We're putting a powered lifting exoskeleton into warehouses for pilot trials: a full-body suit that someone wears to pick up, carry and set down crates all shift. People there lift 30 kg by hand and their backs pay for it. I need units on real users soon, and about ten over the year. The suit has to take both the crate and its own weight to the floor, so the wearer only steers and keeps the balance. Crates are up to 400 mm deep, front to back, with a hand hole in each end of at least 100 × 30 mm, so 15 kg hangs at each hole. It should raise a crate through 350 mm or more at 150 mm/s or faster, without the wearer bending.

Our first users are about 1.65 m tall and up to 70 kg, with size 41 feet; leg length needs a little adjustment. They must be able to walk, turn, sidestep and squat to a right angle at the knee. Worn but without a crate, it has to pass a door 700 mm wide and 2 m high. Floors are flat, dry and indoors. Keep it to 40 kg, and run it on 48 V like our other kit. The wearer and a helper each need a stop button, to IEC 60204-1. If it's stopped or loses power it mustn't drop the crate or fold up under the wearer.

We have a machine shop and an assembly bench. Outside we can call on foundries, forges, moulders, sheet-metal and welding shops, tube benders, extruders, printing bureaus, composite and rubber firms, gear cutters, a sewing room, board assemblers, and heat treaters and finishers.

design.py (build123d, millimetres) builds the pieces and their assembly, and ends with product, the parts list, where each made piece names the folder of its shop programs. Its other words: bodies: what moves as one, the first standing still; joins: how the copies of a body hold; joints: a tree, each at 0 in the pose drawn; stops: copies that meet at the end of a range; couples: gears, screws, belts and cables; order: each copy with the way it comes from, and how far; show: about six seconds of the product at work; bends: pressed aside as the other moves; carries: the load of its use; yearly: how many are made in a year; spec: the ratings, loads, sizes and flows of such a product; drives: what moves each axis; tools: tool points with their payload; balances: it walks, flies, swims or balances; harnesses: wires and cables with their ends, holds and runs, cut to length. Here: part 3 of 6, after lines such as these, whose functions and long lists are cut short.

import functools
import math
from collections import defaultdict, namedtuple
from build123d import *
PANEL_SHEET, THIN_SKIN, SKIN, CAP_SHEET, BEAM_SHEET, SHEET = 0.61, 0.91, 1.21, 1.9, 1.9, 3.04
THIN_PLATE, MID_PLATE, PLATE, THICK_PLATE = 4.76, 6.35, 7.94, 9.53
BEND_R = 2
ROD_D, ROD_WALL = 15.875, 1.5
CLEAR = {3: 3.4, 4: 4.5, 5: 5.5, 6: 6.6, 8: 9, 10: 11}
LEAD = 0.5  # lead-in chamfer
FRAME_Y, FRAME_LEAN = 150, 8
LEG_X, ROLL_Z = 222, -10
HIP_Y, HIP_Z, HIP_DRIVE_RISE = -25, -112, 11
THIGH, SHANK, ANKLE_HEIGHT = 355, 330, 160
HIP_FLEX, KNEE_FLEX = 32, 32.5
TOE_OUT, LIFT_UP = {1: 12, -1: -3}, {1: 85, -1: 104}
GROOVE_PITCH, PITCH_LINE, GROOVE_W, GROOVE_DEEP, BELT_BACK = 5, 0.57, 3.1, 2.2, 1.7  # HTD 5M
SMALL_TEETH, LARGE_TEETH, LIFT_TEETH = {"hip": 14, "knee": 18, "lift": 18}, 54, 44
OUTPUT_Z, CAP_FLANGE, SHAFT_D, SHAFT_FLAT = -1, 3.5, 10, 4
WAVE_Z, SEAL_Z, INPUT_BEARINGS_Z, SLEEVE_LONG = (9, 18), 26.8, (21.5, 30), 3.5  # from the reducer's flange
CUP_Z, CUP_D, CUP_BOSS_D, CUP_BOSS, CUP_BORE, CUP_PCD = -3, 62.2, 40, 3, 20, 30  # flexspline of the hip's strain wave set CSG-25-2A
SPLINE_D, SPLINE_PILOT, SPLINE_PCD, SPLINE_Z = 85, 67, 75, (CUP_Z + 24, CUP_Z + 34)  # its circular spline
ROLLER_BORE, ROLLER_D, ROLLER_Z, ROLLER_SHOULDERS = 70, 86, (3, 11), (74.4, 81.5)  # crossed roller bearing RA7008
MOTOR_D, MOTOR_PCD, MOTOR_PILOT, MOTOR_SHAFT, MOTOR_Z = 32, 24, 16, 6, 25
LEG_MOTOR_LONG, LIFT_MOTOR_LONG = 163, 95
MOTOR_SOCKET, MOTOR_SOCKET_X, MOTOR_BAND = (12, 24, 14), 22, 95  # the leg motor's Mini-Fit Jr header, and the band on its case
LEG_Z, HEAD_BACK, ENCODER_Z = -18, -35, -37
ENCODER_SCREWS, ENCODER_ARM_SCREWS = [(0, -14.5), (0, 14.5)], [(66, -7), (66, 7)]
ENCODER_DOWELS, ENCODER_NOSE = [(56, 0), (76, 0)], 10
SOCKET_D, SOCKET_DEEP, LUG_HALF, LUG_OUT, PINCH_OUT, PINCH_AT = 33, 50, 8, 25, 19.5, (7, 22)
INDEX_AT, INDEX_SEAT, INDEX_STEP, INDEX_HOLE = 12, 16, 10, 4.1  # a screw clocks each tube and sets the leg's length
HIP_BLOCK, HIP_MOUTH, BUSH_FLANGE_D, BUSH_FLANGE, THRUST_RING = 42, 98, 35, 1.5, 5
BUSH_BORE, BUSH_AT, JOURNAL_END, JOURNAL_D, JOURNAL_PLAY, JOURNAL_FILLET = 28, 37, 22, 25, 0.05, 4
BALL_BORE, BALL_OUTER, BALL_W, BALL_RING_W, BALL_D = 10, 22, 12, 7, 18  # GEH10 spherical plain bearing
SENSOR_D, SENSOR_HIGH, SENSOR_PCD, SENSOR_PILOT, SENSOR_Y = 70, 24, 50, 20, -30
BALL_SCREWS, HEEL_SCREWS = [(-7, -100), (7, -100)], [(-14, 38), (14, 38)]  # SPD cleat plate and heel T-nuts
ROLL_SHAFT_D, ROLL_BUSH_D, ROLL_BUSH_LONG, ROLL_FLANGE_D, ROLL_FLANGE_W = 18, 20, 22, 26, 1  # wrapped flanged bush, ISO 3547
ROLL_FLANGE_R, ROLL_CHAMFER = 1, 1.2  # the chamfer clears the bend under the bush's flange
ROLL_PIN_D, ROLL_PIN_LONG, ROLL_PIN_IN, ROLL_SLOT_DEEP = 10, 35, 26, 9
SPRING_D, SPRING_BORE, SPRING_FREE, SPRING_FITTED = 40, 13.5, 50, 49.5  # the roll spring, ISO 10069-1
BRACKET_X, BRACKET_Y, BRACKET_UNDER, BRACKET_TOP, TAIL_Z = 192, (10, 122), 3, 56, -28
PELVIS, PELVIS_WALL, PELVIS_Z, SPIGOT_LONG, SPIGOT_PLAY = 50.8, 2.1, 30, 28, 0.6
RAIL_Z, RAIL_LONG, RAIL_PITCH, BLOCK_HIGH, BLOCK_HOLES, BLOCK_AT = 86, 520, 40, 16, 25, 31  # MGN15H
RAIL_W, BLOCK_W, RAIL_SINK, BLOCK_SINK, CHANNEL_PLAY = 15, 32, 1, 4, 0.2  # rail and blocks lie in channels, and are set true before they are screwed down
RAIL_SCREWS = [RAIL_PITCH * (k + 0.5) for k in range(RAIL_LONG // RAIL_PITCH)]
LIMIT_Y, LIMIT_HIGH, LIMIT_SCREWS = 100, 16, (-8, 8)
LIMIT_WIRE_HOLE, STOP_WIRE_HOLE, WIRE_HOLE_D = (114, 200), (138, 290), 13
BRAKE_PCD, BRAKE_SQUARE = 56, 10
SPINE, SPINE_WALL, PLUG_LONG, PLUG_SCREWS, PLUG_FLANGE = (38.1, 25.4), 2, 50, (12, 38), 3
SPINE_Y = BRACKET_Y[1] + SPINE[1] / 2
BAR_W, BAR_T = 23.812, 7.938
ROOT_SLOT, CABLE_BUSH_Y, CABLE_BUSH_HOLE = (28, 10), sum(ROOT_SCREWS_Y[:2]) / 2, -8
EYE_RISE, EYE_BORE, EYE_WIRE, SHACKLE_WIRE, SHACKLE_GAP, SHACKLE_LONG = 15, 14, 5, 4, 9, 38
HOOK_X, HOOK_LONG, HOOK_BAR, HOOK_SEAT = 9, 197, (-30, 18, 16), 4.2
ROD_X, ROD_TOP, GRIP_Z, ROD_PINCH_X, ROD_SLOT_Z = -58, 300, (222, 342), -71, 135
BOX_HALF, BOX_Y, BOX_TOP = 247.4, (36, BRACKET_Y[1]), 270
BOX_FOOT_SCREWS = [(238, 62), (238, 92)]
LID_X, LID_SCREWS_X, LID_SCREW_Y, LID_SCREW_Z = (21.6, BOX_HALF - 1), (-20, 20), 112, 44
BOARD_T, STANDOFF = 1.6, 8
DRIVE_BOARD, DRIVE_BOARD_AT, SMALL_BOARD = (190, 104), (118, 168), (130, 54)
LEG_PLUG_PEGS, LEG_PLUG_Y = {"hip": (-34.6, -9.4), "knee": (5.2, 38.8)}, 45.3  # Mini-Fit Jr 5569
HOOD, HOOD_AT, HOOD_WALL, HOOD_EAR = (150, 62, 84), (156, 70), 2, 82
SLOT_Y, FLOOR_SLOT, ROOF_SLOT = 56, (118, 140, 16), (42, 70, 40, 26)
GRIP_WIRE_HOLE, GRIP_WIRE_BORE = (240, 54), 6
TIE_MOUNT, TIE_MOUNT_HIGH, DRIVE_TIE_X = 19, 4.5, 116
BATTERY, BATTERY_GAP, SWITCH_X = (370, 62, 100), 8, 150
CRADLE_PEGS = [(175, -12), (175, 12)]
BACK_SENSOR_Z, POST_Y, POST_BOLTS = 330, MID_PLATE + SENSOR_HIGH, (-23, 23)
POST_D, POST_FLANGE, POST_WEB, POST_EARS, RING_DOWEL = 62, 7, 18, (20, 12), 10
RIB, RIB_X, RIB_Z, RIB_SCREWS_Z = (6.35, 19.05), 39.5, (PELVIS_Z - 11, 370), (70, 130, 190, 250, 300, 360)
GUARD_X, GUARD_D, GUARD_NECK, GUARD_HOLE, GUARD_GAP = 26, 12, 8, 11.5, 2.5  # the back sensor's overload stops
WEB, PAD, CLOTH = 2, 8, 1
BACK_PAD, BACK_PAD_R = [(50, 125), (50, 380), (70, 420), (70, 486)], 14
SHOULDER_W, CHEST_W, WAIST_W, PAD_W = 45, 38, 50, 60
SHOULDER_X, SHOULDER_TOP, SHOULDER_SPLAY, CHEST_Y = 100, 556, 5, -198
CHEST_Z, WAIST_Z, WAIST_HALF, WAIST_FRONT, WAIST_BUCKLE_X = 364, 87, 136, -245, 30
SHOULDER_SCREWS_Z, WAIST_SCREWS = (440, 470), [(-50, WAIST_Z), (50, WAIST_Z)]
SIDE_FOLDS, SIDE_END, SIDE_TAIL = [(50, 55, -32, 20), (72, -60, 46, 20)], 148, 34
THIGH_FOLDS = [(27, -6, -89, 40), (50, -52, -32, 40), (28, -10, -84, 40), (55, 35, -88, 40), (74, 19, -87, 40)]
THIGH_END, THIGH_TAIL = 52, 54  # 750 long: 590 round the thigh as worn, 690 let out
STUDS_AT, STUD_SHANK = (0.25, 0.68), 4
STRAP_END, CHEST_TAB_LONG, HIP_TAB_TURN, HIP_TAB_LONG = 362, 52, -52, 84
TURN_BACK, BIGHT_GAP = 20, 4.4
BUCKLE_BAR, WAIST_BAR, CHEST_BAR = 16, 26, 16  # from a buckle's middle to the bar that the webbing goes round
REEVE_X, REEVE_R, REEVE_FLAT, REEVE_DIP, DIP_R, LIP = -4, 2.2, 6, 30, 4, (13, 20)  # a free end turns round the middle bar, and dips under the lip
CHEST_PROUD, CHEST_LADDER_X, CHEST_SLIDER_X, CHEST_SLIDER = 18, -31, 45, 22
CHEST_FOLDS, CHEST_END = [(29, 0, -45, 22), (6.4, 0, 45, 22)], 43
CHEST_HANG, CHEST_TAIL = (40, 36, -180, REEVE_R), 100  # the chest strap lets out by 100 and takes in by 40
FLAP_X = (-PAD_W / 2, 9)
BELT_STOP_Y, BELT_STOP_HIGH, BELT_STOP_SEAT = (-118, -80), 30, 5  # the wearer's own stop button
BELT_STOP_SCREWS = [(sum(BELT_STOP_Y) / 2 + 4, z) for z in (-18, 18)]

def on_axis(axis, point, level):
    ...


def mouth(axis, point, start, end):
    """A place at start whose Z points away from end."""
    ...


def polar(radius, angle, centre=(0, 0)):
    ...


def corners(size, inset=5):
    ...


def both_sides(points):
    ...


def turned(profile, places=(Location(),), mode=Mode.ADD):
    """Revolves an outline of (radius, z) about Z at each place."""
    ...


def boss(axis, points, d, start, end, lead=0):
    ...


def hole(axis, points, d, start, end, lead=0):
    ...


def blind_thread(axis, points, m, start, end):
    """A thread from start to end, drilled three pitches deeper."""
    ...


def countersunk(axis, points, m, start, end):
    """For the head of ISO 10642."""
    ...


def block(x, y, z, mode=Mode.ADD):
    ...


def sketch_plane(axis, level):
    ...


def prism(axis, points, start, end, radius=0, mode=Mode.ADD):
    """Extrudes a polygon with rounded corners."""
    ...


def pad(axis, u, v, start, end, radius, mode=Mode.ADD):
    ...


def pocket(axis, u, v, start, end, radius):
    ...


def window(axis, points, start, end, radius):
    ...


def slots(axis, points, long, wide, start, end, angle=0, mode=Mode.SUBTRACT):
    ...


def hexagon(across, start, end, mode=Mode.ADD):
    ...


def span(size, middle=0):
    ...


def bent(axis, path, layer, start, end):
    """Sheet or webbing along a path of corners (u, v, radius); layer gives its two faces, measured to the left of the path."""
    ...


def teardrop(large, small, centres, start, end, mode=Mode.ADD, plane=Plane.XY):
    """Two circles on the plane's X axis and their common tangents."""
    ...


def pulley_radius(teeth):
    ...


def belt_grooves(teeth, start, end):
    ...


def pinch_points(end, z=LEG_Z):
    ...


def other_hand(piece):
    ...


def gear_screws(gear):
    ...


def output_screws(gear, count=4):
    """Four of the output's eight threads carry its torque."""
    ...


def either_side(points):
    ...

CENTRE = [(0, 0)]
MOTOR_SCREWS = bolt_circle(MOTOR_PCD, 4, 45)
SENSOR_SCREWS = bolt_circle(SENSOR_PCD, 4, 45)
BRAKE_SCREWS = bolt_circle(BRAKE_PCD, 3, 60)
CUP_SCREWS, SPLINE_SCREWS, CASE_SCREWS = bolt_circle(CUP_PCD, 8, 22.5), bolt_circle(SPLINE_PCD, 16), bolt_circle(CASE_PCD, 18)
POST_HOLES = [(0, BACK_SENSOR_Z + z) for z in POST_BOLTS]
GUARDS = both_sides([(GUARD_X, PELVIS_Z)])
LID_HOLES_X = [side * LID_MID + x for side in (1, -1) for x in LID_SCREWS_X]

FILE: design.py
def make_grip_rod():
    with BuildPart() as part:
        with BuildSketch(Plane.XY.offset(-HOOK_BAR[2])):
            Circle(ROD_D / 2)
            Circle(ROD_D / 2 - ROD_WALL, mode=Mode.SUBTRACT)
        extrude(amount=ROD_TOP + HOOK_BAR[2])
        slots("Y", [(0, ROD_SLOT_Z)], 24, 7, 0, ROD_D, 90)  # the button's cable leaves here
    return part.part


def make_grip():
    low, high = GRIP_Z
    rows = [(0, 26, -14, 14), (14, 27, -17, 15), (60, 28, -19, 17), (104, 27, -19, 15), (120, 28, -24, 15)]  # height, width, front, back
    with BuildPart() as part:
        for z, wide, front, back in rows:
            with BuildSketch(Plane.XY.offset(low + z)):
                with Locations((0, (front + back) / 2)):
                    RectangleRounded(wide, back - front, 10)
        loft()
        pad("Z", span(29), (-18, 16.5), low + 3, low + 19, 10)  # the collar
        block(span(0.8), (-18, -17.4), (low, low + 19), Mode.SUBTRACT)  # its seam
        hole("X", [(-27, low + 32 + 21 * k) for k in range(4)], 24, -20, 20)  # finger grooves
        hole("Z", CENTRE, ROD_D + 0.3, low, ROD_TOP, LEAD)
        hole("Z", CENTRE, 12.3, high, ROD_TOP)
    return part.part


# ======== Boxes

BOX_ROOF = BOX_TOP - SKIN
PLUG_PROPS = [(-16.5, -47), (-2, 47)]  # beside the drive board's sockets
DRIVE_STANDOFFS = [(side * DRIVE_BOARD_AT[0] + x, DRIVE_BOARD_AT[1] - y) for side in (1, -1) for x, y in corners(DRIVE_BOARD) + PLUG_PROPS]
ROOF_STANDOFFS = [(side * HOOD_AT[0] + x, HOOD_AT[1] + y) for side in (1, -1) for x, y in corners(SMALL_BOARD)]
HOOD_SCREWS = [(side * HOOD_AT[0] + x, HOOD_AT[1]) for side in (1, -1) for x in span(2 * HOOD_EAR)]
LID_TOP_SCREWS = [(x, LID_SCREW_Y) for x in LID_HOLES_X]


def make_equipment_box():
    front, floor = BOX_Y[0] + SKIN, BRACKET_TOP + SKIN
    with BuildPart() as part:
        bent("X", [(BOX_Y[1] - 0.5, floor), (front, floor, BEND_R), (front, BOX_ROOF, BEND_R), (BOX_Y[1] - 2.5, BOX_ROOF)], (0, SKIN), -BOX_HALF, BOX_HALF)
        hole("Z", both_sides(BOX_FOOT_SCREWS), CLEAR[4], floor, BRACKET_TOP)
        hole("Y", DRIVE_STANDOFFS, 4.2, BOX_Y[0], front)
        hole("Z", ROOF_STANDOFFS + HOOD_SCREWS + LID_TOP_SCREWS, 4.2, BOX_TOP, BOX_ROOF)
        slots("Z", both_sides([(FLOOR_SLOT[0], SLOT_Y)]), FLOOR_SLOT[1] + 3, FLOOR_SLOT[2] + 3, floor, BRACKET_TOP)
        slots("Z", both_sides([ROOF_SLOT[:2]]), ROOF_SLOT[2] + 3, ROOF_SLOT[3] + 3, BOX_TOP, BOX_ROOF, 90)
        hole("Z", both_sides([GRIP_WIRE_HOLE]), GRIP_WIRE_BORE + 3, BOX_TOP, BOX_ROOF)
    return part.part


def make_box_lid():
    """Closes half of the box from behind"""
    with BuildPart() as part:
        bent("X", [(LID_SCREW_Y - 8, BOX_TOP), (BOX_Y[1], BOX_TOP, BEND_R), (BOX_Y[1], LID_SCREW_Z - 7)], (0, THIN_SKIN), *span(LID_X[1] - LID_X[0]))
        for side in (1, -1):
            pocket("Y", (side * 30, side * 130), (20, BRACKET_TOP - 4), BOX_Y[1], BOX_Y[1] + THIN_SKIN, 3)
        hole("Z", [(x, LID_SCREW_Y) for x in LID_SCREWS_X], 3.8, BOX_TOP + THIN_SKIN, BOX_TOP)
        hole("Y", [(x, LID_SCREW_Z) for x in LID_SCREWS_X], 3.8, BOX_Y[1], BOX_Y[1] + THIN_SKIN)
        slots("Y", [(14 * k, z) for k in range(-6, 7) for z in (95, 230)], 40, 4, BOX_Y[1], BOX_Y[1] + THIN_SKIN, 90)  # vents
    return part.part


def make_board_hood():
    long, wide, high = HOOD
    with BuildPart() as part:
        pad("Z", span(long), span(wide), 0, high, 4)
        fillet(part.edges().group_by(Axis.Z)[-1], 3)
        slots("Z", CENTRE, 2 * HOOD_EAR + 12, 12, 0, 3, mode=Mode.ADD)
        pocket("Z", span(long - 2 * HOOD_WALL), span(wide - 2 * HOOD_WALL), 0, high - HOOD_WALL, 2)
        hole("Z", [(x, 0) for x in span(2 * HOOD_EAR)], 3.6, 3, 0)
        pocket("Y", span(120), (-10, 72), wide / 2 - 3, wide / 2, 6)  # open behind for cables and air
    return part.part


CARRIER_Y = SPINE_Y + SPINE[1] / 2
BATTERY_Y = CARRIER_Y + BEAM_SHEET + BATTERY_GAP + BATTERY[1] / 2
BATTERY_SCREWS = [(-120, BATTERY_Y), (120, BATTERY_Y)]


def make_battery_carrier():
    low, high = span(BATTERY[2], BACK_SENSOR_Z)
    front, back = CARRIER_Y + BEAM_SHEET, BATTERY_Y + 14
    with BuildPart() as part:
        bent("X", [(back, low - 0.5), (front, low - 0.5, BEND_R), (front, high, BEND_R), (back, high)], (0, BEAM_SHEET), *span(BATTERY[0] + 10))
        for side in (1, -1):
            pocket("Y", (side * 45, side * 160), (low + 10, high - 10), CARRIER_Y, front, 8)
        hole("Y", both_sides([(x, BACK_SENSOR_Z + z) for x, z in CRADLE_PEGS]), 5.5, CARRIER_Y, front)
        hole("Y", POST_HOLES, CLEAR[6], CARRIER_Y, front)
        hole("Z", BATTERY_SCREWS, 6, high + BEAM_SHEET, high)
    return part.part


def make_battery_stop():
    """Stops the pack under its screws, forward and sideways; a pack that is turned round stands off on its switch"""
    web, end = CARRIER_Y + BEAM_SHEET, BATTERY[0] / 2 + 0.3
    seat, inner = web + BATTERY_GAP, SWITCH_X - 10
    with BuildPart() as part:
        prism("Z", [(inner, web), (end + 4.5, web), (end + 4.5, seat + 18), (end + 2.5, seat + 18), (end, seat + 12), (end, seat), (inner, seat)], *span(36))
        boss("Y", CRADLE_PEGS, 5, web, CARRIER_Y, LEAD)
    return part.part


def bare_board(size, props=(), pegs=()):
    with BuildPart() as part:
        block(span(size[0]), span(size[1]), (0, BOARD_T))
        hole("Z", [*corners(size), *props], 3.2, BOARD_T, 0)
        for pair in pegs:
            hole("Z", [(x, LEG_PLUG_Y) for x in pair], 3, BOARD_T, 0)
    return part.part


def make_drive_board():
    return bare_board(DRIVE_BOARD, PLUG_PROPS, LEG_PLUG_PEGS.values())


def make_control_board():
    return bare_board(SMALL_BOARD)


def make_power_board():
    return bare_board(SMALL_BOARD)


# ======== Back plate and body harness

def make_sensor_post():
    """Z runs back from the force sensor to the spine, on whose side walls its ears bear"""
    long = BRACKET_Y[1] - POST_Y
    with BuildPart() as part:
        boss("Z", CENTRE, POST_D, 0, long)
        for side in (1, -1):
            block((side * POST_WEB / 2, side * POST_D), span(POST_D), (POST_FLANGE, long), Mode.SUBTRACT)
        block(span(SPINE[0]), span(POST_EARS[0]), (long - POST_EARS[1], long))
        pocket("X", span(34), (POST_FLANGE + 9, long - 20), *span(POST_WEB), 9)
        hole("Z", CENTRE, SENSOR_PILOT + 0.5, 0, 3, LEAD)
        hole("Z", SENSOR_SCREWS, CLEAR[6], 0, POST_FLANGE)
        hole("Z", [(0, z) for z in POST_BOLTS], RING_DOWEL, long, long - 5, LEAD)
        blind_thread("Z", [(0, z) for z in POST_BOLTS], 6, long - 5, long - 19.5)
    return part.part


SHOULDER = Pos(SHOULDER_X, 0, SHOULDER_TOP) * Rot(0, -SHOULDER_SPLAY, 0) * Pos(0, 0, -SHOULDER_TOP)
SHOULDER_SCREWS = [tuple((SHOULDER * Pos(0, 0, z)).position)[::2] for z in SHOULDER_SCREWS_Z]
BACK_SENSOR_SCREWS = [(x, z + BACK_SENSOR_Z) for x, z in SENSOR_SCREWS]
RIB_SCREWS, RIB_BACK = both_sides([(RIB_X, z) for z in RIB_SCREWS_Z]), MID_PLATE + RIB[1]
GUARD_BAR_SCREWS = both_sides([(RIB_X, PELVIS_Z)])
COLLARBONE, BREAST = (-92, SHOULDER_TOP), (CHEST_Y, 400)


def make_back_plate():
    """Drawn as (x, z) of the frame"""
    with BuildPart() as part:
        prism("Z", both_sides([(62, 58), (62, 120), (RIB_X + 7, 150), (RIB_X + 7, 380), (134, 420), (134, 488)]), 0, MID_PLATE, 10)
        slots("Z", [(0, 172)], 200, 54, 0, MID_PLATE, 90)
        window("Z", both_sides([(20, 392), (84, 422), (84, 474)]), 0, MID_PLATE, 10)
        hole("Z", [(0, BACK_SENSOR_Z)], SENSOR_PILOT + 0.5, MID_PLATE, 0)
        hole("Z", BACK_SENSOR_SCREWS, CLEAR[6], MID_PLATE, 0)
        hole("Z", both_sides(SHOULDER_SCREWS) + WAIST_SCREWS, 5, MID_PLATE, 0)
        countersunk("Z", RIB_SCREWS, 4, MID_PLATE, 0)
    return part.part


def make_back_rib():
    """Stands on edge behind the back plate, and carries the waist belt's force up to the sensor"""
    with BuildPart() as part:
        block(span(RIB[0]), (MID_PLATE, RIB_BACK), RIB_Z)
        blind_thread("Y", [(0, z) for z in RIB_SCREWS_Z], 4, MID_PLATE, MID_PLATE + 9)
        blind_thread("Y", [(0, PELVIS_Z)], 4, RIB_BACK, RIB_BACK - 10.5)
    return part.part


def make_guard_bar():
    """Joins the ribs' feet, and floats on the necks of the guard posts; drawn as (x, z) of the frame"""
    with BuildPart() as part:
        pad("Z", span(2 * RIB_X + 14), span(2 * (PELVIS_Z - RIB_Z[0]), PELVIS_Z), 0, THIN_PLATE, 4)
        hole("Z", GUARDS, GUARD_HOLE, THIN_PLATE, 0)
        hole("Z", GUARD_BAR_SCREWS, CLEAR[4], THIN_PLATE, 0)
    return part.part


def make_guard_post():
    """Its collar and washer catch the guard bar, and lead a stumble past the sensor into the pelvis; Z runs back"""
    neck, long = THIN_PLATE + 2 * GUARD_GAP, BRACKET_Y[1] - PELVIS_WALL - RIB_BACK + GUARD_GAP
    with BuildPart() as part:
        boss("Z", CENTRE, GUARD_NECK, neck, 0, 0.3)
        boss("Z", CENTRE, 15, neck, neck + 4)
        boss("Z", CENTRE, GUARD_D - 0.1, neck + 4, long, LEAD)
        blind_thread("Z", CENTRE, 5, 0, 10.5)
        blind_thread("Z", CENTRE, 5, long, long - 11.5)
    return part.part


def make_back_pad():
    """Drawn as (x, z) of the frame"""
    with BuildPart() as part:
        prism("Z", both_sides(BACK_PAD), 0, PAD, BACK_PAD_R)
        hole("Z", BACK_SENSOR_SCREWS, 14, PAD, 0)
    return part.part


def make_back_pad_cover():
    """The cloth on the foam's face"""
    with BuildPart() as part:
        with BuildSketch(Plane.XY.offset(PAD)) as outline:
            Polygon(*both_sides(BACK_PAD), align=None)
            fillet(outline.vertices(), BACK_PAD_R)
            offset(amount=CLOTH)
        extrude(amount=CLOTH)
    return part.part


def make_back_pad_border():
    """A strip of the cover's cloth round the foam's edge, with its seam at the foot"""
    foot = BACK_PAD[0][1]
    with BuildPart() as part:
        bent("Z", [(0.25, foot), *((*corner, BACK_PAD_R) for corner in both_sides(BACK_PAD)), (-0.25, foot)], (0, -CLOTH), 0, PAD)
    return part.part


def down_the_chest(share):
    return tuple(a + share * (b - a) for a, b in zip(COLLARBONE, BREAST))


CHEST_OUT = (0, BREAST[1] - COLLARBONE[1], COLLARBONE[0] - BREAST[0])
PAD_PATH = [(0, 495), (0, SHOULDER_TOP, 45), (*COLLARBONE, 70), down_the_chest(0.92)]
PAD_LAYER = (WEB + CLOTH, WEB + CLOTH + PAD)
STUDS = [Plane((0, *down_the_chest(share)), (1, 0, 0), CHEST_OUT).location for share in STUDS_AT]


def make_shoulder_strap():
    with BuildPart() as part:
        bent("X", [(0, 422), (0, SHOULDER_TOP, 45), (*COLLARBONE, 70), (*BREAST, 40), (CHEST_Y, STRAP_END)], (0, WEB), *span(SHOULDER_W))
        hole("Y", [(0, z) for z in SHOULDER_SCREWS_Z], CLEAR[5], 0, -WEB)
        with Locations(*STUDS):
            Hole(STUD_SHANK / 2, 2 * WEB)
    return part.part


def beside(path, shift, longer):
    """A path of corners (u, v, radius) that turns left, moved to its left and drawn out at both ends."""
    points = [Vector(p[:2]) for p in path]
    ways = [(b - a).normalized() for a, b in zip(points, points[1:])]
    lefts = [Vector(-w.Y, w.X) for w in ways]
    first, last = points[0] + lefts[0] * shift - ways[0] * longer, points[-1] + lefts[-1] * shift + ways[-1] * longer
    middle = [point + (a + b) * (shift / (1 + a.dot(b))) for point, a, b in zip(points[1:], lefts, lefts[1:])]
    return [(first.X, first.Y), *((p.X, p.Y, corner[2] - shift) for p, corner in zip(middle, path[1:])), (last.X, last.Y)]


def make_shoulder_pad():
    with BuildPart() as part:
        bent("X", PAD_PATH, PAD_LAYER, *span(PAD_W - 2 * CLOTH))
    return part.part


def make_pad_cover():
    """One strip round both faces and ends of the foam; its seam lies under the strap."""
    fold = 2 * CLOTH
    (start, *outer, end), (foot, *inner, tip) = (beside(PAD_PATH, shift, fold) for shift in PAD_LAYER)
    seam = start[1] + 12
    with BuildPart() as part:
        bent("X", [(start[0], seam + 0.5), *outer, (*end, fold), (*tip, fold), *inner[::-1], (*foot, fold), (*start, fold), (start[0], seam)], (0, -CLOTH), *span(PAD_W))
    return part.part


def make_pad_gusset():
    """Closes a side of the pad's cover; drawn as (y, z) of the shoulder."""
    with BuildPart() as part:
        bent("Z", PAD_PATH, PAD_LAYER, *span(CLOTH))
    return part.part


def make_pad_flap():
    """The shoulder pad's flap, which the press studs hold shut over the strap."""
    with BuildPart() as part:
        bent("X", PAD_PATH, (-WEB, 0), *FLAP_X)
        with Locations(*STUDS):
            Hole(STUD_SHANK / 2, 2 * WEB)
    return part.part


def bight(u, v, onward, aside, back=TURN_BACK):
    """Corners that take a strap round a buckle's bar at u, and back onto itself."""
    r, shut = abs(aside) / 2, v + aside - math.copysign(BIGHT_GAP, aside)
    return [(u + onward * r, v, r - 0.1), (u + onward * r, v + aside, r - 0.1), (u - onward * 10, v + aside, 6), (u - onward * 16, shut, 6), (u - onward * back, shut)]


def buckle_tab(long):
    with BuildPart() as part:
        bent("Y", [(0, 0), *bight(long, 0, 1, 8.6)], (0, WEB), *span(SHOULDER_W - 1))
    return part.part


def make_chest_tab():
    return buckle_tab(CHEST_TAB_LONG)


def make_hip_tab():
    return buckle_tab(HIP_TAB_LONG)


def make_chest_strap():
    """The left half: from the shoulder strap round the buckle's bar, and back through the slider."""
    back, front = CHEST_Y + WEB, CHEST_Y + WEB - CHEST_PROUD
    with BuildPart() as part:
        bent("Z", [*bight(CHEST_BAR, front, -1, -4.6, 46)[::-1], (66, front, 22), (66 + CHEST_PROUD, back, 22), (136, back)], (0, WEB), *span(CHEST_W))
    return part.part


def fold_width(skew, angle, radius):
    return (radius + WEB / 2) * math.radians(abs(angle)) / math.cos(math.radians(skew))


def reeved(folds, end, tail, hang=None):
    """The flat of a strap whose tail lies back on its first fold, or hangs from a fold of its own:
    its length, and its folds as (place, skew, angle, radius) from the tail's end."""
    straight, skew, angle, radius = folds[0]
    straight, *turn = hang or (straight, -skew, -angle, radius + WEB + 0.06)
    dip = REEVE_FLAT + polar(REEVE_FLAT, REEVE_DIP)[0] + polar(2 * DIP_R + WEB, REEVE_DIP)[1]
    reeve = [(tail, *turn), (straight - dip, 0, -REEVE_DIP, DIP_R), (REEVE_FLAT, 0, REEVE_DIP, DIP_R), (REEVE_FLAT, 0, 180, REEVE_R)]
    long, placed = 0, []
    for before, *fold in reeve + folds:
        long += before + fold_width(*fold)
        placed.append((long - fold_width(*fold) / 2, *fold))
    return long + end, placed


SIDE_STRAP, THIGH_LOOP = reeved(SIDE_FOLDS, SIDE_END, SIDE_TAIL), reeved(THIGH_FOLDS, THIGH_END, THIGH_TAIL)
CHEST_PULL = reeved(CHEST_FOLDS, CHEST_END, CHEST_TAIL, CHEST_HANG)
CHEST_LADDER = Pos(CHEST_LADDER_X, 0, -WEB) * Rot(0, 0, 180)


def fold_step(fold, share=1.0):
    """Where the flat of a strap lies after that share of a skew fold."""
    at, skew, angle, inner = fold
    line = Pos(at, 0, WEB / 2) * Rot(0, 0, skew)
    radius = math.copysign(inner + WEB / 2, angle)
    arc = radius * math.radians(angle)
    return line * Pos(-arc / 2, 0, radius) * Rot(0, -angle * share, 0) * Pos(arc * (0.5 - share), 0, -radius) * line.inverse()


def after_folds(folds):
    return math.prod(map(fold_step, folds), start=Location())


def in_buckle(strap):
    """Where a reeved strap lies in the axes of its buckle."""
    reeve = strap[1][:4]
    at, *turn = reeve[-1]
    return Pos(REEVE_X - at - fold_width(*turn) / 2, 0) * after_folds(reeve).inverse()


def strap_edge(wide, at, skew=0, z=0):
    lean = wide / 2 * math.tan(math.radians(skew))
    return [(at + lean, -wide / 2, z), (at - lean, wide / 2, z)]


def strap_face(place, first, second):
    return Face(Wire.make_polygon(first + second[::-1])).moved(place)


def folded_strap(long, folds, wide=SHOULDER_W):
    across_strap = functools.partial(strap_edge, wide)
    place, start, lengths = Location(), across_strap(0), []
    with BuildPart() as part:
        for fold in folds:
            at, skew, angle, radius = fold
            zone, count = fold_width(skew, angle, radius), max(6, abs(angle) // 10)
            stations = [(place * fold_step(fold, k / count), at + zone * (k / count - 0.5)) for k in range(count + 1)]
            sections = [strap_face(p, across_strap(x, skew), across_strap(x, skew, WEB)) for p, x in stations]
            lengths.append(extrude(strap_face(place, across_strap(at - zone / 2, skew), start), WEB, mode=Mode.PRIVATE))
            if skew:
                lengths.append(loft(sections, mode=Mode.PRIVATE))
            else:
                bar = Axis((at - zone / 2, 0, WEB / 2 + math.copysign(radius + WEB / 2, angle)), (0, -angle, 0))
                lengths.append(revolve(sections[0], bar.located(place), abs(angle), mode=Mode.PRIVATE))
            place, start = stations[-1][0], across_strap(at + zone / 2, skew)
        end = extrude(strap_face(place, across_strap(long), start), WEB, mode=Mode.PRIVATE)
        add(end.fuse(*lengths, tol=0.001))
    return part.part


@functools.cache
def make_left_side_strap():
    """Is pulled tight through the chest buckle, and twists from there round to the hip."""
    return folded_strap(*SIDE_STRAP)


def make_right_side_strap():
    return other_hand(make_left_side_strap())


@functools.cache
def make_left_thigh_loop():
    """Is sewn behind the hip tab, passes round the thigh, and closes through the hip buckle, where it is let out or opened."""
    return folded_strap(*THIGH_LOOP)


def make_right_thigh_loop():
    return other_hand(make_left_thigh_loop())


def make_chest_pull_strap():
    """The right half, in one length: from the shoulder strap through the buckle's ladder lock to the tail that tightens it."""
    return folded_strap(*CHEST_PULL, CHEST_W)


def make_waist_belt():
    left = [(WAIST_HALF, WAIST_FRONT, 72), (WAIST_HALF, 0, 78)]
    start = bight(WAIST_BUCKLE_X + WAIST_BAR, WAIST_FRONT, -1, -4.6)[::-1]
    over = WAIST_FRONT - 9
    tail = [(WAIST_BUCKLE_X + 6, WAIST_FRONT, 4), (WAIST_BUCKLE_X + 17, over, 6), (112, over, 80), polar(36, 36, (112, over))]
    path = [*start, *left, *[(-x, y, r) for x, y, r in reversed(left)], *tail]
    with BuildPart() as part:
        bent("Z", path, (0, WEB), *span(WAIST_W, WAIST_Z))
        hole("Y", WAIST_SCREWS, CLEAR[5], 0, -WEB)
        hole("X", [(y, WAIST_Z + z) for y, z in BELT_STOP_SCREWS], CLEAR[3], WAIST_HALF, WAIST_HALF - WEB)
    return part.part


def make_belt_stop_box():
    """Holds a stop button, facing forward, on the waist belt's left flank; Z points outboard"""
    (front, back), wall = BELT_STOP_Y, 2.5
    with BuildPart() as part:
        pad("Z", BELT_STOP_Y, span(WAIST_W), 0, BELT_STOP_HIGH, 4)
        fillet(part.edges().group_by(Axis.Z)[-1], 2)
        pocket("Z", (front + wall, back - wall), span(WAIST_W - 2 * wall), 0, BELT_STOP_HIGH - wall, 2)
        boss("Z", BELT_STOP_SCREWS, 10, 0, BELT_STOP_HIGH - 1)
        hole("Z", BELT_STOP_SCREWS, 6.5, BELT_STOP_HIGH, BELT_STOP_SEAT)
        hole("Z", BELT_STOP_SCREWS, 3.6, BELT_STOP_SEAT, 0)
        hole("X", [(0, BELT_STOP_HIGH / 2)], 16.3, front, front + wall)
        slots("X", CENTRE, BELT_STOP_HIGH + 6, 6, back, back - wall, 90)  # the cable's notch
    return part.part


def make_belt_stop_plate():
    """Lies inside the belt, and takes the box's screws"""
    with BuildPart() as part:
        pad("Z", BELT_STOP_Y, span(WAIST_W), 0, SHEET, 6)
        hole("Z", BELT_STOP_SCREWS, 3, SHEET, 0)
    return part.part


# ======== Bought parts

CAP_HEAD = {3: (5.5, 2.5), 4: (7, 3), 5: (8.5, 4), 6: (10, 5), 8: (13, 6)}  # ISO 4762: head, key
BUTTON_HEAD = {3: (5.7, 2), 4: (7.6, 2.5), 5: (9.5, 3), 6: (10.5, 4), 8: (14, 5)}  # ISO 7380: head, key
OVERSIZE = 0.08


def shank(m, long):
    return [(0, -long), (0.38 * m, -long), (m / 2, 0.12 * m - long)]


def make_cap_screw(m, long):
    head, key = CAP_HEAD[m]
    with BuildPart() as part:
        turned(shank(m, long) + [(m / 2, 0), (head / 2, 0), (head / 2, 0.9 * m), (0.45 * head, m), (0, m)])
        hexagon(key, m, 0.45 * m, Mode.SUBTRACT)
    return part.part


def make_button_screw(m, long):
    head, key = BUTTON_HEAD[m]
    with BuildPart() as part:
        with BuildSketch(Plane.XZ):
            with BuildLine():
                Polyline((0.45 * m, 0.55 * m), (0, 0.55 * m), *shank(m, long), (m / 2, 0), (head / 2, 0), (head / 2, 0.08 * m))
                RadiusArc((0.45 * m, 0.55 * m), (head / 2, 0.08 * m), m)
            make_face()
        revolve()
        hexagon(key, 0.55 * m, 0.2 * m, Mode.SUBTRACT)
    return part.part


def make_sunk_screw(m, long):
    with BuildPart() as part:
        turned(shank(m, long) + [(m / 2, -0.62 * m), (1.12 * m, 0), (0, 0)])
        hexagon(BUTTON_HEAD[m][1], 0, -0.44 * m, Mode.SUBTRACT)
    return part.part


def make_set_screw(m, long):
    with BuildPart() as part:
        turned(shank(m, long) + [(m / 2, 0), (0, 0)])
        hexagon(m / 2, 0, -m, Mode.SUBTRACT)
    return part.part


def make_thumb_screw():
    with BuildPart() as part:
        turned(shank(5, 10) + [(2.5, 0), (5, 0), (5, 7.5), (10, 7.5), (10, 11.5), (0, 11.5)])
    return part.part


def make_dowel(d, long):
    with BuildPart() as part:
        Cylinder(d / 2, long, align=(Align.CENTER, Align.CENTER, Align.MIN))
        chamfer(part.edges().filter_by(GeomType.CIRCLE), d / 10)
    return part.part


def make_pull_dowel():
    with BuildPart() as part:
        add(make_dowel(ROLL_PIN_D, ROLL_PIN_LONG))
        hole("Z", CENTRE, 6, 0, 16)
    return part.part


def make_ring(bore, outside, wide):
    """A washer, bush, sleeve, seal or bearing ring."""
    with BuildPart() as part:
        with BuildSketch():
            Circle(outside / 2)
            Circle(bore / 2, mode=Mode.SUBTRACT)
        extrude(amount=wide)
    return part.part


def make_roll_bush():
    bore, r, flange = ROLL_SHAFT_D / 2 + 0.01, (ROLL_BUSH_D + OVERSIZE) / 2, ROLL_FLANGE_D / 2
    end = ROLL_FLANGE_W - ROLL_BUSH_LONG
    with BuildPart() as part:
        turned([(bore, end), (r, end), (r, 0), (flange, 0), (flange, ROLL_FLANGE_W), (bore, ROLL_FLANGE_W)])
        fillet(part.edges().filter_by(GeomType.CIRCLE).group_by(Axis.Z)[1].sort_by(SortBy.RADIUS)[0], ROLL_FLANGE_R)
    return part.part


def make_roll_spring():
    """Hangs from z = 0 at its free length, so that its preload lies in the lever"""
    with BuildPart() as part:
        boss("Z", CENTRE, SPRING_D, 0, -SPRING_FREE)
        chamfer(part.edges().filter_by(GeomType.CIRCLE), 1)
        hole("Z", CENTRE, SPRING_BORE, 0, -SPRING_FREE)
    return part.part


def make_flanged_bush():
    r = (BUSH_BORE + OVERSIZE) / 2
    with BuildPart() as part:
        turned([(JOURNAL_D / 2, -20), (r, -20), (r, 0), (BUSH_FLANGE_D / 2, 0), (BUSH_FLANGE_D / 2, BUSH_FLANGE), (JOURNAL_D / 2, BUSH_FLANGE)])
    return part.part


def make_o_ring(gear):
    with BuildPart() as part:
        Torus(gear.o_ring / 2 + 0.5, 0.5)
    return part.part


def make_magnet():
    with BuildPart() as part:
        boss("Z", CENTRE, 6, 0, 3)
    return part.part


def make_clinch_nut():
    with BuildPart() as part:
        turned([(1.5, -0.9), (2.1, -0.9), (2.1, 0), (3.15, 0), (3.15, 1.5), (1.5, 1.5)])
    return part.part


def make_hex_post(long):
    with BuildPart() as part:
        hexagon(7, 0, long)
        boss("Z", CENTRE, 4, 0, -6, 0.4)
        hole("Z", CENTRE, 4, long, max(long - 10, 3))
    return part.part


def make_reducer_housing(gear):
    """The circular spline and the crossed roller bearing's outer ring; teeth and rollers are left out"""
    pilot, bore, back, recess, groove = gear.pilot / 2 - 0.01, gear.output_d / 2 + 0.05, gear.long, gear.cap_pilot / 2, gear.o_ring / 2
    with BuildPart() as part:
        turned([(bore, -7.5), (pilot - LEAD, -7.5), (pilot, -7), (pilot, 0), (gear.d / 2, 0), (gear.d / 2, back),
                (recess, back), (recess, back - 2.4), (recess - 1.1, back - 2.4), (recess - 1.1, 8), (bore, 8)])
        turned([(groove - 0.2, back), (groove - 0.2, back - 0.8), (groove + 1.2, back - 0.8), (groove + 1.2, back)], mode=Mode.SUBTRACT)
        turned([(bore, -3.5), (bore + 3.5, 0), (bore, 3.5)], mode=Mode.SUBTRACT)  # the rollers' race
        hole("Z", gear_screws(gear), CLEAR[3], back, 0)
    return part.part


def output_threads(gear):
    face = OUTPUT_Z - gear.plate
    return output_screws(gear, 8), face, face + 1.5 * gear.output_m


def make_reducer_output(gear):
    """The flexspline and the crossed roller bearing's inner ring."""
    r, cup, mouth_z = gear.output_d / 2, gear.cap_pilot / 2 - 1.2, gear.long - 2.5
    points, face, floor = output_threads(gear)
    with BuildPart() as part:
        turned([(gear.bore / 2, face), (r, face), (r, -3.5), (r + 3.5, 0), (r, 3.5), (r, 8.1), (cup, 8.1), (cup, mouth_z), (cup - 0.7, mouth_z),
                (cup - 0.7, 8.8), (gear.bore / 2, 8.8)])
        hole("Z", points, gear.output_m, face, floor)
    return part.part


def d_bore(d, flat, start, end):
    with BuildSketch(Plane.XY.offset(start)) as bore:
        Circle(d / 2)
        with Locations((flat + d / 2, 0)):
            Rectangle(d, d, mode=Mode.SUBTRACT)
    extrude(bore.sketch, end - start, mode=Mode.SUBTRACT)


def make_wave_generator(gear):
    with BuildPart() as part:
        boss("Z", CENTRE, 16, *WAVE_Z)
        boss("Z", CENTRE, gear.cap_pilot - 4, gear.long - 8.5, gear.long - 2.5)
        hole("Z", CENTRE, 24, gear.long, WAVE_Z[1])
        d_bore(SHAFT_D + 0.02, SHAFT_FLAT + 0.02, *WAVE_Z)
    return part.part


def make_circular_spline():
    """The hip's; its teeth are left out"""
    (low, high), rim, pilot, bore = SPLINE_Z, SPLINE_D / 2 - 0.01, SPLINE_PILOT / 2 - 0.01, CUP_D / 2 + 0.1
    with BuildPart() as part:
        turned([(bore, low - 3), (pilot - LEAD, low - 3), (pilot, low - 3 + LEAD), (pilot, low), (rim, low), (rim, high), (bore, high)])
        hole("Z", SPLINE_SCREWS, CLEAR[4], high, low)
    return part.part


def make_flexspline():
    r, wall, floor, lip = CUP_D / 2, 0.5, CUP_Z + CUP_BOSS, SPLINE_Z[1] - 1
    with BuildPart() as part:
        turned([(CUP_BORE / 2, CUP_Z), (CUP_BOSS_D / 2, CUP_Z), (CUP_BOSS_D / 2, floor - wall), (r, floor - wall), (r, lip), (r - wall, lip),
                (r - wall, floor), (CUP_BORE / 2, floor)])
        hole("Z", CUP_SCREWS, CLEAR[6], floor, CUP_Z)
    return part.part


def make_hip_wave_generator():
    low, high = (z - THICK_PLATE for z in SPLINE_Z)
    with BuildPart() as part:
        boss("Z", CENTRE, 16, *WAVE_Z)
        boss("Z", CENTRE, CUP_D - 1.2, high - 1, low, LEAD)
        hole("Z", CENTRE, 24, high, WAVE_Z[1])
        d_bore(SHAFT_D + 0.02, SHAFT_FLAT + 0.02, *WAVE_Z)
    return part.part


def make_roller_ring(d):
    """The ring of the crossed roller bearing that has that bore or outside; rollers and seals are left out"""
    (low, high), middle, pitch = ROLLER_Z, sum(ROLLER_Z) / 2, sum(ROLLER_SHOULDERS) / 4
    race = pitch + math.copysign(0.025, d / 2 - pitch)
    with BuildPart() as part:
        turned([(d / 2, low), (race, low), (race, middle - 2), (race + 2, middle), (race, middle + 2), (race, high), (d / 2, high)])
    return part.part

def make_motor(long):
    """The stator in its case, with the encoder in the tail."""
    with BuildPart() as part:
        boss("Z", CENTRE, MOTOR_D, 0, -long, 1)
        boss("Z", CENTRE, MOTOR_PILOT - 0.03, 0, 2)
        turned([(15.5, 21 - long), (16, 21 - long), (16, 22 - long), (15.5, 22 - long)], mode=Mode.SUBTRACT)
        hole("Z", CENTRE, MOTOR_SHAFT + 0.06, 2, 15 - long)
        hole("Z", CENTRE, 15, -9.95, 29.95 - long)
        hole("Z", MOTOR_SCREWS, 3, 0, -7)
    return part.part


def make_leg_motor():
    """Its holding brake lies between the winding and the encoder."""
    thick, wide, long = MOTOR_SOCKET
    with BuildPart() as part:
        add(make_motor(LEG_MOTOR_LONG))
        block((12, MOTOR_SOCKET_X + thick / 2), span(wide), (1 - LEG_MOTOR_LONG, long - LEG_MOTOR_LONG))
        turned(either_side([(15.5, 2), (16.3, 2)]), [Pos(0, 0, MOTOR_BAND - LEG_MOTOR_LONG)])
    return part.part


def make_rotor(long, shaft):
    with BuildPart() as part:
        boss("Z", CENTRE, MOTOR_SHAFT, 16 - long, shaft, 0.3)
        boss("Z", CENTRE, 14, -10, 30 - long)
        block((2.5, 3), span(6), (4, shaft), Mode.SUBTRACT)
    return part.part


def make_small_pulley(teeth):
    r = pulley_radius(teeth)
    with BuildPart() as part:
        boss("Z", CENTRE, 2 * r, -5, 5)
        belt_grooves(teeth, -5, 5)
        for side in (1, -1):
            boss("Z", CENTRE, 2 * r + 4.5, side * 5, side * 6)
        hole("Z", CENTRE, MOTOR_SHAFT, 6, -6)
        hole("X", CENTRE, 3, r, 0)
    return part.part


def make_belt(large_teeth, small_teeth, centres, wide):
    """The belt's back; its teeth lie in the pulleys' grooves"""
    large, small = pulley_radius(large_teeth), pulley_radius(small_teeth)
    with BuildPart() as part:
        teardrop(large + BELT_BACK, small + BELT_BACK, centres, 0, wide)
        teardrop(large + 0.03, small + 0.03, centres, 0, wide, Mode.SUBTRACT)
    return part.part


def make_idler_wheel():
    """Toothed like the lift pulley; drawn to its tips"""
    r = pulley_radius(LIFT_TEETH)
    with BuildPart() as part:
        turned([(11.05, 1), (r + 2.5, 1), (r + 2.5, 2), (r, 2), (r, 18), (r + 2.5, 18), (r + 2.5, 19), (11.05, 19), (11.05, 12), (13.05, 10), (11.05, 8)])
    return part.part


def make_idler_hub():
    with BuildPart() as part:
        turned([(8.5, 0), (11, 0), (11, 8), (13, 10), (11, 12), (11, 20), (8.5, 20)])
    return part.part


def make_brake():
    with BuildPart() as part:
        boss("Z", CENTRE, 46, 0, 22, 1)
        for angle in (60, 180, 300):
            slots("Z", [polar(24, angle)], 17, 9, 0, 3, angle, Mode.ADD)
        hole("Z", CENTRE, 16, 0, 22)
        hole("Z", CENTRE, 38.1, 3.95, 8.05)
        hole("Z", BRAKE_SCREWS, CLEAR[3], 3, 0)
    return part.part


def make_brake_disc():
    with BuildPart() as part:
        boss("Z", CENTRE, 38, 4, 8)
        pocket("Z", span(BRAKE_SQUARE), span(BRAKE_SQUARE), 4, 8, 2)
    return part.part


def make_encoder():
    with BuildPart() as part:
        boss("Z", CENTRE, 22, 0, 9, 1)
        slots("Z", CENTRE, 37, 8, 0, 2, 90, Mode.ADD)
        boss("Z", CENTRE, ENCODER_NOSE, 0, -SHEET - 1, LEAD)
        hole("Z", ENCODER_SCREWS, CLEAR[3], 2, 0)
    return part.part


def make_force_sensor():
    with BuildPart() as part:
        boss("Z", CENTRE, SENSOR_D, 0, SENSOR_HIGH - 7, 1)
        boss("Z", CENTRE, SENSOR_D - 8, 0, SENSOR_HIGH)
        boss("Z", CENTRE, SENSOR_PILOT, -2, SENSOR_HIGH + 2)
        hole("Z", SENSOR_SCREWS, 6, 0, 11)
        hole("Z", SENSOR_SCREWS, 6, SENSOR_HIGH, SENSOR_HIGH - 11)
    return part.part


def make_ball():
    with BuildPart() as part:
        Sphere(BALL_D / 2)
        block(span(BALL_D), span(BALL_D), span(BALL_W), Mode.INTERSECT)
        hole("Z", CENTRE, BALL_BORE, *span(BALL_W))
    return part.part


def make_ball_seat():
    with BuildPart() as part:
        Cylinder(BALL_OUTER / 2, BALL_RING_W)
        Sphere(BALL_D / 2 + 0.04, mode=Mode.SUBTRACT)
    return part.part


def make_rail():
    with BuildPart() as part:
        block(span(RAIL_W), (0, RAIL_LONG), (0, 10))
        for side in (1, -1):
            block((side * 6.3, side * 7.5), (0, RAIL_LONG), (6, 8.5), Mode.SUBTRACT)
        hole("Z", [(0, z) for z in RAIL_SCREWS], 6, 10, 5.5)
        hole("Z", [(0, z) for z in RAIL_SCREWS], 3.5, 5.5, 0)
    return part.part


def make_rail_block():
    with BuildPart() as part:
        block(span(BLOCK_W), span(58.8), (4, BLOCK_HIGH))
        window("Y", both_sides([(7.55, 0), (7.55, 6.05), (6.35, 6.05), (6.35, 8.45), (7.55, 8.45), (7.55, 10.3)]), -30, 30, 0)
        hole("Z", corners((BLOCK_HOLES, BLOCK_HOLES), 0), 3, BLOCK_HIGH, BLOCK_HIGH - 4)
    return part.part


def make_limit_switch():
    with BuildPart() as part:
        block(span(10), span(24), (0, 5))
        block(span(10), span(9), (0, LIMIT_HIGH))
        block((0, 18), span(7), (0, 7))  # the socket
        hole("Z", [(0, y) for y in LIMIT_SCREWS], CLEAR[3], 5, 0)
    return part.part


def make_eye_bolt(m, long, rise, bore, wire):
    with BuildPart() as part:
        turned(shank(m, long) + [(m / 2, 0), (1.1 * m, 0), (1.1 * m, 0.4 * m), (0.35 * wire, rise - bore / 2 - wire / 2), (0, rise - bore / 2 - wire / 2)])
        with Locations((0, 0, rise)):
            Torus((bore + wire) / 2, wire / 2, rotation=(90, 0, 0))
    return part.part


def make_shackle():
    """The origin is the middle of the bow's wire at its crown."""
    r = (SHACKLE_GAP + SHACKLE_WIRE) / 2
    with BuildPart() as part:
        with BuildLine(Plane.YZ) as bow:
            Line((-r, 3 - SHACKLE_LONG), (-r, -r))
            ThreePointArc((-r, -r), (0, 0), (r, -r))
            Line((r, -r), (r, 3 - SHACKLE_LONG))
        with BuildSketch(Plane.XY.offset(3 - SHACKLE_LONG)):
            with Locations((0, -r)):
                Circle(SHACKLE_WIRE / 2)
        sweep(path=bow.wire())
        for side in (1, -1):
            boss("Y", [(0, -SHACKLE_LONG)], 9, side * (r - 2.2), side * (r + 2.2))
        hole("Y", [(0, -SHACKLE_LONG)], SHACKLE_WIRE, -10, 10)
    return part.part


def make_shackle_pin():
    with BuildPart() as part:
        boss("Z", CENTRE, SHACKLE_WIRE, 0, -17.4, 0.4)
        boss("Z", CENTRE, 7, 0, 2)
        pad("Y", span(6), (1, 9), -1, 1, 2)
    return part.part


def make_grip_button():
    with BuildPart() as part:
        turned([(0, -20), (6, -20), (6, 0), (7.5, 0), (7.5, 3), (5, 3), (5, 8), (4, 9), (0, 9)])
    return part.part


def make_rod_plug():
    r = (ROD_D + OVERSIZE) / 2 - ROD_WALL
    with BuildPart() as part:
        turned([(0, -2.5), (r, -2.5), (ROD_D / 2, -1), (ROD_D / 2, 0), (r, 0), (r, 10), (r - 1, 11), (r - 2, 11), (r - 2, 0), (0, 0)])
    return part.part


def make_stop_button():
    with BuildPart() as part:
        turned([(0, -24), (8, -24), (8, 0), (11, 0), (11, 5), (7, 5), (7, 10), (14.5, 11), (14.5, 17), (10, 20), (0, 21)])
    return part.part


def make_battery():
    long, deep, high = BATTERY
    with BuildPart() as part:
        Box(long, deep, high)
        fillet(part.edges(), 5)
        pad("Y", span(21, SWITCH_X), span(15), deep / 2, deep / 2 + 2, 2)  # the main switch
        hole("Z", [(x, 0) for x, _ in BATTERY_SCREWS], 5, high / 2, high / 2 - 10)
    return part.part


def make_grommet(long, wide):
    with BuildPart() as part:
        slots("Z", CENTRE, long + 3, wide + 3, 0, SKIN, mode=Mode.ADD)
        for z in (-1.5, SKIN):
            slots("Z", CENTRE, long + 6, wide + 6, z, z + 1.5, mode=Mode.ADD)
        slots("Z", CENTRE, long, wide, -2, 3)
    return part.part


def make_round_grommet():
    r = GRIP_WIRE_BORE / 2
    with BuildPart() as part:
        turned([(r, -1.5), (r + 3, -1.5), (r + 3, 0), (r + 1.5, 0), (r + 1.5, SKIN), (r + 3, SKIN), (r + 3, SKIN + 1.5), (r, SKIN + 1.5)])
    return part.part


def make_wire_liner():
    r = WIRE_HOLE_D / 2 - 0.05
    with BuildPart() as part:
        turned([(r - 0.8, -PLATE), (r, -PLATE), (r, 0), (r + 1.5, 0), (r + 1.5, 0.8), (r, 0.8), (r - 0.8, 0)])
    return part.part


def make_cable_bush():
    long, wide = ROOT_SLOT
    with BuildPart() as part:
        slots("Y", CENTRE, long, wide, 0, BAR_T, mode=Mode.ADD)
        for y in (-1.5, BAR_T):
            slots("Y", CENTRE, long + 2, wide + 2, y, y + 1.5, mode=Mode.ADD)
        block((0, long), (BAR_T, 2 * BAR_T), span(2 * wide), Mode.SUBTRACT)
        hole("Y", [(CABLE_BUSH_HOLE, 0)], 3.5, -2, BAR_T + 2)
    return part.part


def make_tie_mount():
    with BuildPart() as part:
        pad("Z", span(TIE_MOUNT), span(TIE_MOUNT), 0, 1.5, 2)
        block(span(9), span(7), (0, TIE_MOUNT_HIGH))
        block(span(5), span(7), (1.5, 3.3), Mode.SUBTRACT)
    return part.part


def make_buckle(long, wide, webbing_w, layers):
    """A steel frame with a sliding bar; the webbing runs along X, between z = 0 and its layers."""
    thick = layers * WEB
    with BuildPart() as part:
        pad("Z", span(long), span(wide), -3, 0, 5)
        for side in (1, -1):
            pocket("Z", (side * 3, side * (long / 2 - 5)), span(webbing_w), -3, 0, 2)
        block(span(6), span(wide), (0, thick + 2))
        block(span(6), span(webbing_w + 1), (0, thick), Mode.SUBTRACT)
    return part.part


def make_strap_buckle():
    """A ladder lock: the tab is sewn round the end bar; the strap turns round the middle bar, and its pull draws the lip onto its tail."""
    end, lip_z = -BUCKLE_BAR - 5, 2 * WEB
    with BuildPart() as part:
        pad("Z", (end, LIP[1]), span(SHOULDER_W + 11), WEB, lip_z + 3, 4)
        block((end, LIP[0]), span(SHOULDER_W + 1), (WEB + 3, 9), Mode.SUBTRACT)
        block((-BUCKLE_BAR, LIP[0]), span(SHOULDER_W + 1), (0, 9), Mode.SUBTRACT)
        block(LIP, span(SHOULDER_W + 1), (0, lip_z), Mode.SUBTRACT)
        boss("Y", [(REEVE_X, WEB + REEVE_R)], 2 * REEVE_R - 0.1, *span(SHOULDER_W + 8))
    return part.part


def make_chest_buckle():
    """Side-release: a plain bar at its left end, and a ladder lock at its right."""
    bar, (lip, end), slot = CHEST_LADDER_X - REEVE_X, (CHEST_LADDER_X - x for x in LIP), span(CHEST_W + 1)
    with BuildPart() as part:
        pad("Z", (end, CHEST_BAR + 7), span(CHEST_W + 8), -5, 6, 3)
        chamfer(part.edges().group_by(Axis.Z)[-1], 1.5)
        hole("Z", [(-7, -28), (-7, 28)], 24, 7, -5)  # where the fingers press
        block((bar + 7, bar + 8), span(50), (4.5, 7), Mode.SUBTRACT)
        block((CHEST_BAR - 8, CHEST_BAR + 7), slot, (-WEB, 0), Mode.SUBTRACT)
        block((CHEST_BAR - 6, CHEST_BAR), slot, (0, 7), Mode.SUBTRACT)
        block((CHEST_BAR, CHEST_BAR + 7), slot, (4.6, 7), Mode.SUBTRACT)
        block((lip, bar + 6), slot, (-5, 7), Mode.SUBTRACT)
        block((end, lip), slot, (-5, WEB), Mode.SUBTRACT)
        boss("Y", [(bar, REEVE_R)], 2 * REEVE_R - 0.1, *span(CHEST_W + 4))
    return part.part


def make_chest_slider():
    """Three bars, which bite on both layers of the webbing; Z points forward from between the layers."""
    with BuildPart() as part:
        pad("Z", span(CHEST_SLIDER), span(CHEST_W + 8), -WEB - 2.5, WEB + 2.5, 3)
        block(span(CHEST_SLIDER), span(CHEST_W + 1), span(2 * WEB), Mode.SUBTRACT)
        block(span(CHEST_SLIDER - 7), span(CHEST_W + 1), (0, 7), Mode.SUBTRACT)
        for side in (1, -1):
            block((side * 2, side * CHEST_SLIDER), span(CHEST_W + 1), (-7, 0), Mode.SUBTRACT)
    return part.part


# y, middle, half width, underside, top
SHOE_ROWS = [(72, 0, 14, 6, 70), (63, 0, 29, -2, 80), (42, 0, 38, -2, 82), (10, 0, 41, -2, 88), (-25, 0, 45, -2, 96), (-60, 0, 48, -2, 88),
             (-95, -1, 50, -2, 77), (-130, -2, 52, 4, 68), (-160, -2, 52, 12, 65), (-182, -2, 46, 15, 62), (-196, -2, 35, 17, 55), (-204, -2, 19, 21, 43)]
SHOE_SECTION = [(0.8, 0), (1, 0.36), (0.9, 0.68), (0.55, 0.93)]  # shares of the half width and the height
SHOE_STRAPS, SHOE_STRAP_W, SHOE_STRAP_SKEW = (-55, -89, -123), 24, -12
SHOE_UPPER = [(80, 16), (-100, 13), (-158, 22), (-190, 110), (80, 110)]  # between the sole's edge and the toe cap


def shoe_last(rows, grow, mode=Mode.ADD):
    sections = []
    for y, middle, half, low, high in rows:
        half, high = half + grow, high + grow
        low += 12 if grow < 0 else -grow / 4
        with BuildSketch(sketch_plane("Y", y).shift_origin((middle, y, 0))) as section:
            with BuildLine():
                right = [(across * half, low + up * (high - low)) for across, up in SHOE_SECTION]
                left = [(-x, z) for x, z in reversed(right)]
                Spline(*right, (0, high), *left)
                Line(left[-1], right[0])
            make_face()
        sections.append(section.sketch.face())
    return loft(sections, mode=mode)


@functools.cache
def make_left_shoe():
    """A stiff-soled trainer with a two-bolt SPD cleat plate, two T-nuts in its heel, a capped toe and three hook-and-loop straps."""
    with BuildPart() as part:
        shoe_last(SHOE_ROWS, 1.5)
        window("X", SHOE_UPPER, -70, 70, 0)
        shoe_last(SHOE_ROWS, 0)
        straps = shoe_last(SHOE_ROWS, 3.5, Mode.PRIVATE)
        for y in SHOE_STRAPS:
            add(straps & Pos(10, y, 84) * Rot(0, 0, SHOE_STRAP_SKEW) * Box(96, SHOE_STRAP_W, 90, mode=Mode.PRIVATE))
        shoe_last(SHOE_ROWS[1:-1], -4, Mode.SUBTRACT)
        slots("Z", [(0, 18)], 84, 56, 40, 110, 90)  # the collar
        block(span(120), (-210, 80), (-10, 0), Mode.SUBTRACT)
        hole("Z", BALL_SCREWS + HEEL_SCREWS, 5, 0, 7.5)
    return part.part


def make_right_shoe():
    return other_hand(make_left_shoe())


def make_press_stud():
    with BuildPart() as part:
        turned([(0, -2 * WEB), (STUD_SHANK / 2, -2 * WEB), (STUD_SHANK / 2, 0), (7, 0), (7, 1.2), (5, 2.6), (0, 3)])
    return part.part


# ======== Where each copy goes, on which body, and in which order. Places are worked out for the left side.
# Screws, set screws, posts and eye bolts go in with medium thread locker; cap screws are class 12.9, button screws 10.9.

PLACES, BODIES = defaultdict(list), defaultdict(list, frame=[])
JOINS, JOINTS, STOPS, BENDS, COUPLES, DRIVES, TOOLS = [], [], [], [], [], [], []
TIE_MOUNTS = {}
HAND = {1: "left", -1: "right"}
SCREW_NAME = {"cap": "Cap screw", "button": "Button screw", "sunk": "Countersunk screw"}
UP, DOWN = (0, 0, 1), (0, 0, -1)


def sided(side, place, flip="y"):
    """The mirrored place on the right side; flip names the piece's axis that is reversed, or is the thickness of a plate that is turned over."""
    if side > 0:
        return place
    plane = Plane(place)
    origin, x, z = (Vector(-v.X, v.Y, v.Z) for v in (plane.origin, plane.x_dir, plane.z_dir))
    if isinstance(flip, str):
        return Plane(origin, -x if flip == "x" else x, z).location
    return Plane(origin + z * flip, x, -z).location


def spot(side, place, *point):
    x, y, z = (place * Pos(*point or (0, 0, 0))).position
    return [round(side * x, 3), round(y, 3), round(z, 3)]


def way(side, place, *direction):
    x, y, z = ((place * Pos(*direction)).position - place.position).normalized()
    return [round(side * x, 6), round(y, 6), round(z, 6)]


class Bench:
    """The steps of one sub-assembly; places and directions are given in the axes of base."""

    def __init__(self, side, base, body):
        self.side, self.base, self.body, self.steps = side, base, body, []

    def at(self, base, body=None, side=None):
        """Goes on with the same steps, in other axes, on another body or on the other side."""
        other = Bench(side or self.side, base, body or self.body)
        other.steps = self.steps
        return other

    def copy(self, piece, place=Location(), body=None, flip="y"):
        piece = piece.format(HAND[self.side].title())
        PLACES[piece].append(sided(self.side, self.base * place, flip))
        BODIES[body or self.body].append(name := f"{piece}-{len(PLACES[piece])}")
        return name

    def step(self, names, come=UP, travel=60, **more):
        how = {"from": self.way(*come), "travel": travel} if self.steps and not more else {}
        self.steps.append({"put": names, **how, **more})
        return names

    def put(self, piece, place=Location(), come=UP, travel=60, body=None, flip="y", **more):
        return self.step([self.copy(piece, place, body, flip)], come, travel, **more)[0]

    def many(self, piece, axis, points, start, end, travel=60, body=None):
        names = [self.copy(piece, mouth(axis, p, start, end), body) for p in points]
        return self.step(names, tuple(on_axis(axis, (0, 0), start - end)), travel)

    def screws(self, kind, m, long, axis, points, seat, toward=-1, body=None):
        return self.many(f"{SCREW_NAME[kind]} M{m}x{long}", axis, points, seat, seat + toward, long + 30, body)

    def bearing(self, number, place, inner_body, outer_body, come):
        return self.step([self.copy(f"Bearing {number} inner", place, inner_body), self.copy(f"Bearing {number} outer", place, outer_body)], come)

    def pinch(self, clamp, tube, end, z=LEG_Z, heads=None):
        """heads: the side of the lug that the screws go in from, where the clamp is handed."""
        heads = heads or self.side
        self.screws("button", 4, 8, "Z", [(end - INDEX_AT, 0)], z + INDEX_SEAT)
        self.screws("cap", 5, 16, "Y", pinch_points(end, z), heads * LUG_HALF, -heads)
        join(clamp, tube, "clamp")

    def tie_mount(self, name, on, at, along, out):
        place = Plane(at, along, out).location
        join(mount := self.put("Tie mount", place, out, 12), on, "glue")
        TIE_MOUNTS[self.side, name] = mount, self.base * place

    def group(self, name, other, come=UP, travel=100, **more):
        name = f"{HAND[self.side]} {name}"
        first = not self.steps
        self.steps.append({"group": name, "steps": other.steps})
        self.steps.append({"put": ["@" + name], **({} if first else {"from": self.way(*come), "travel": travel}), **more})

    def spot(self, *point):
        return spot(self.side, self.base, *point)

    def way(self, *direction):
        return way(self.side, self.base, *direction)


def join(first, second, how):
    JOINS.extend([name, second, how] for name in ([first] if isinstance(first, str) else first))


def joint(name, kind, on, moves, at, axis, **more):
    JOINTS.append({"name": name, "type": kind, "on": on, "moves": moves, "at": at, "axis": axis, **more})


def own(side, piece, each=1, which=1):
    """The name of a side's copy, where each side has that many."""
    return f"{piece}-{which + each * (side < 0)}"


def from_pose(limits, pose):
    return [limits[0] - pose, limits[1] - pose]


LEANING = Pos(0, FRAME_Y, 0) * Rot(FRAME_LEAN, 0, 0)
HIP_IN_FRAME = Plane.YZ.offset(LEG_X - LEG_Z).location * Pos(HIP_Y, HIP_Z)
TO_THIGH, TO_SHANK, TO_ANKLE = Rot(0, 0, -90 - HIP_FLEX), Pos(THIGH, 0) * Rot(0, 0, KNEE_FLEX), Pos(SHANK, 0, LEG_Z)
FRAME = Pos(0, 0, ANKLE_HEIGHT - (LEANING * HIP_IN_FRAME * TO_THIGH * TO_SHANK * TO_ANKLE).position.Z) * LEANING
HIP_DRIVE = FRAME * HIP_IN_FRAME * Rot(0, 0, HIP_DRIVE_RISE)
THIGH_TOP = FRAME * HIP_IN_FRAME * TO_THIGH
THIGH_FOOT = THIGH_TOP * Pos(THIGH, 0) * Rot(0, 0, 180)
SHANK_TOP = THIGH_TOP * TO_SHANK
KNEE_DRIVE = SHANK_TOP * Rot(0, 0, -90)
FORK = SHANK_TOP * TO_ANKLE * Plane((0, 0, 0), (-1, 0, 0), (0, -1, 0)).location
FOOT = {side: Pos(LEG_X, FORK.position.Y) * Rot(0, 0, TOE_OUT[side]) for side in HAND}
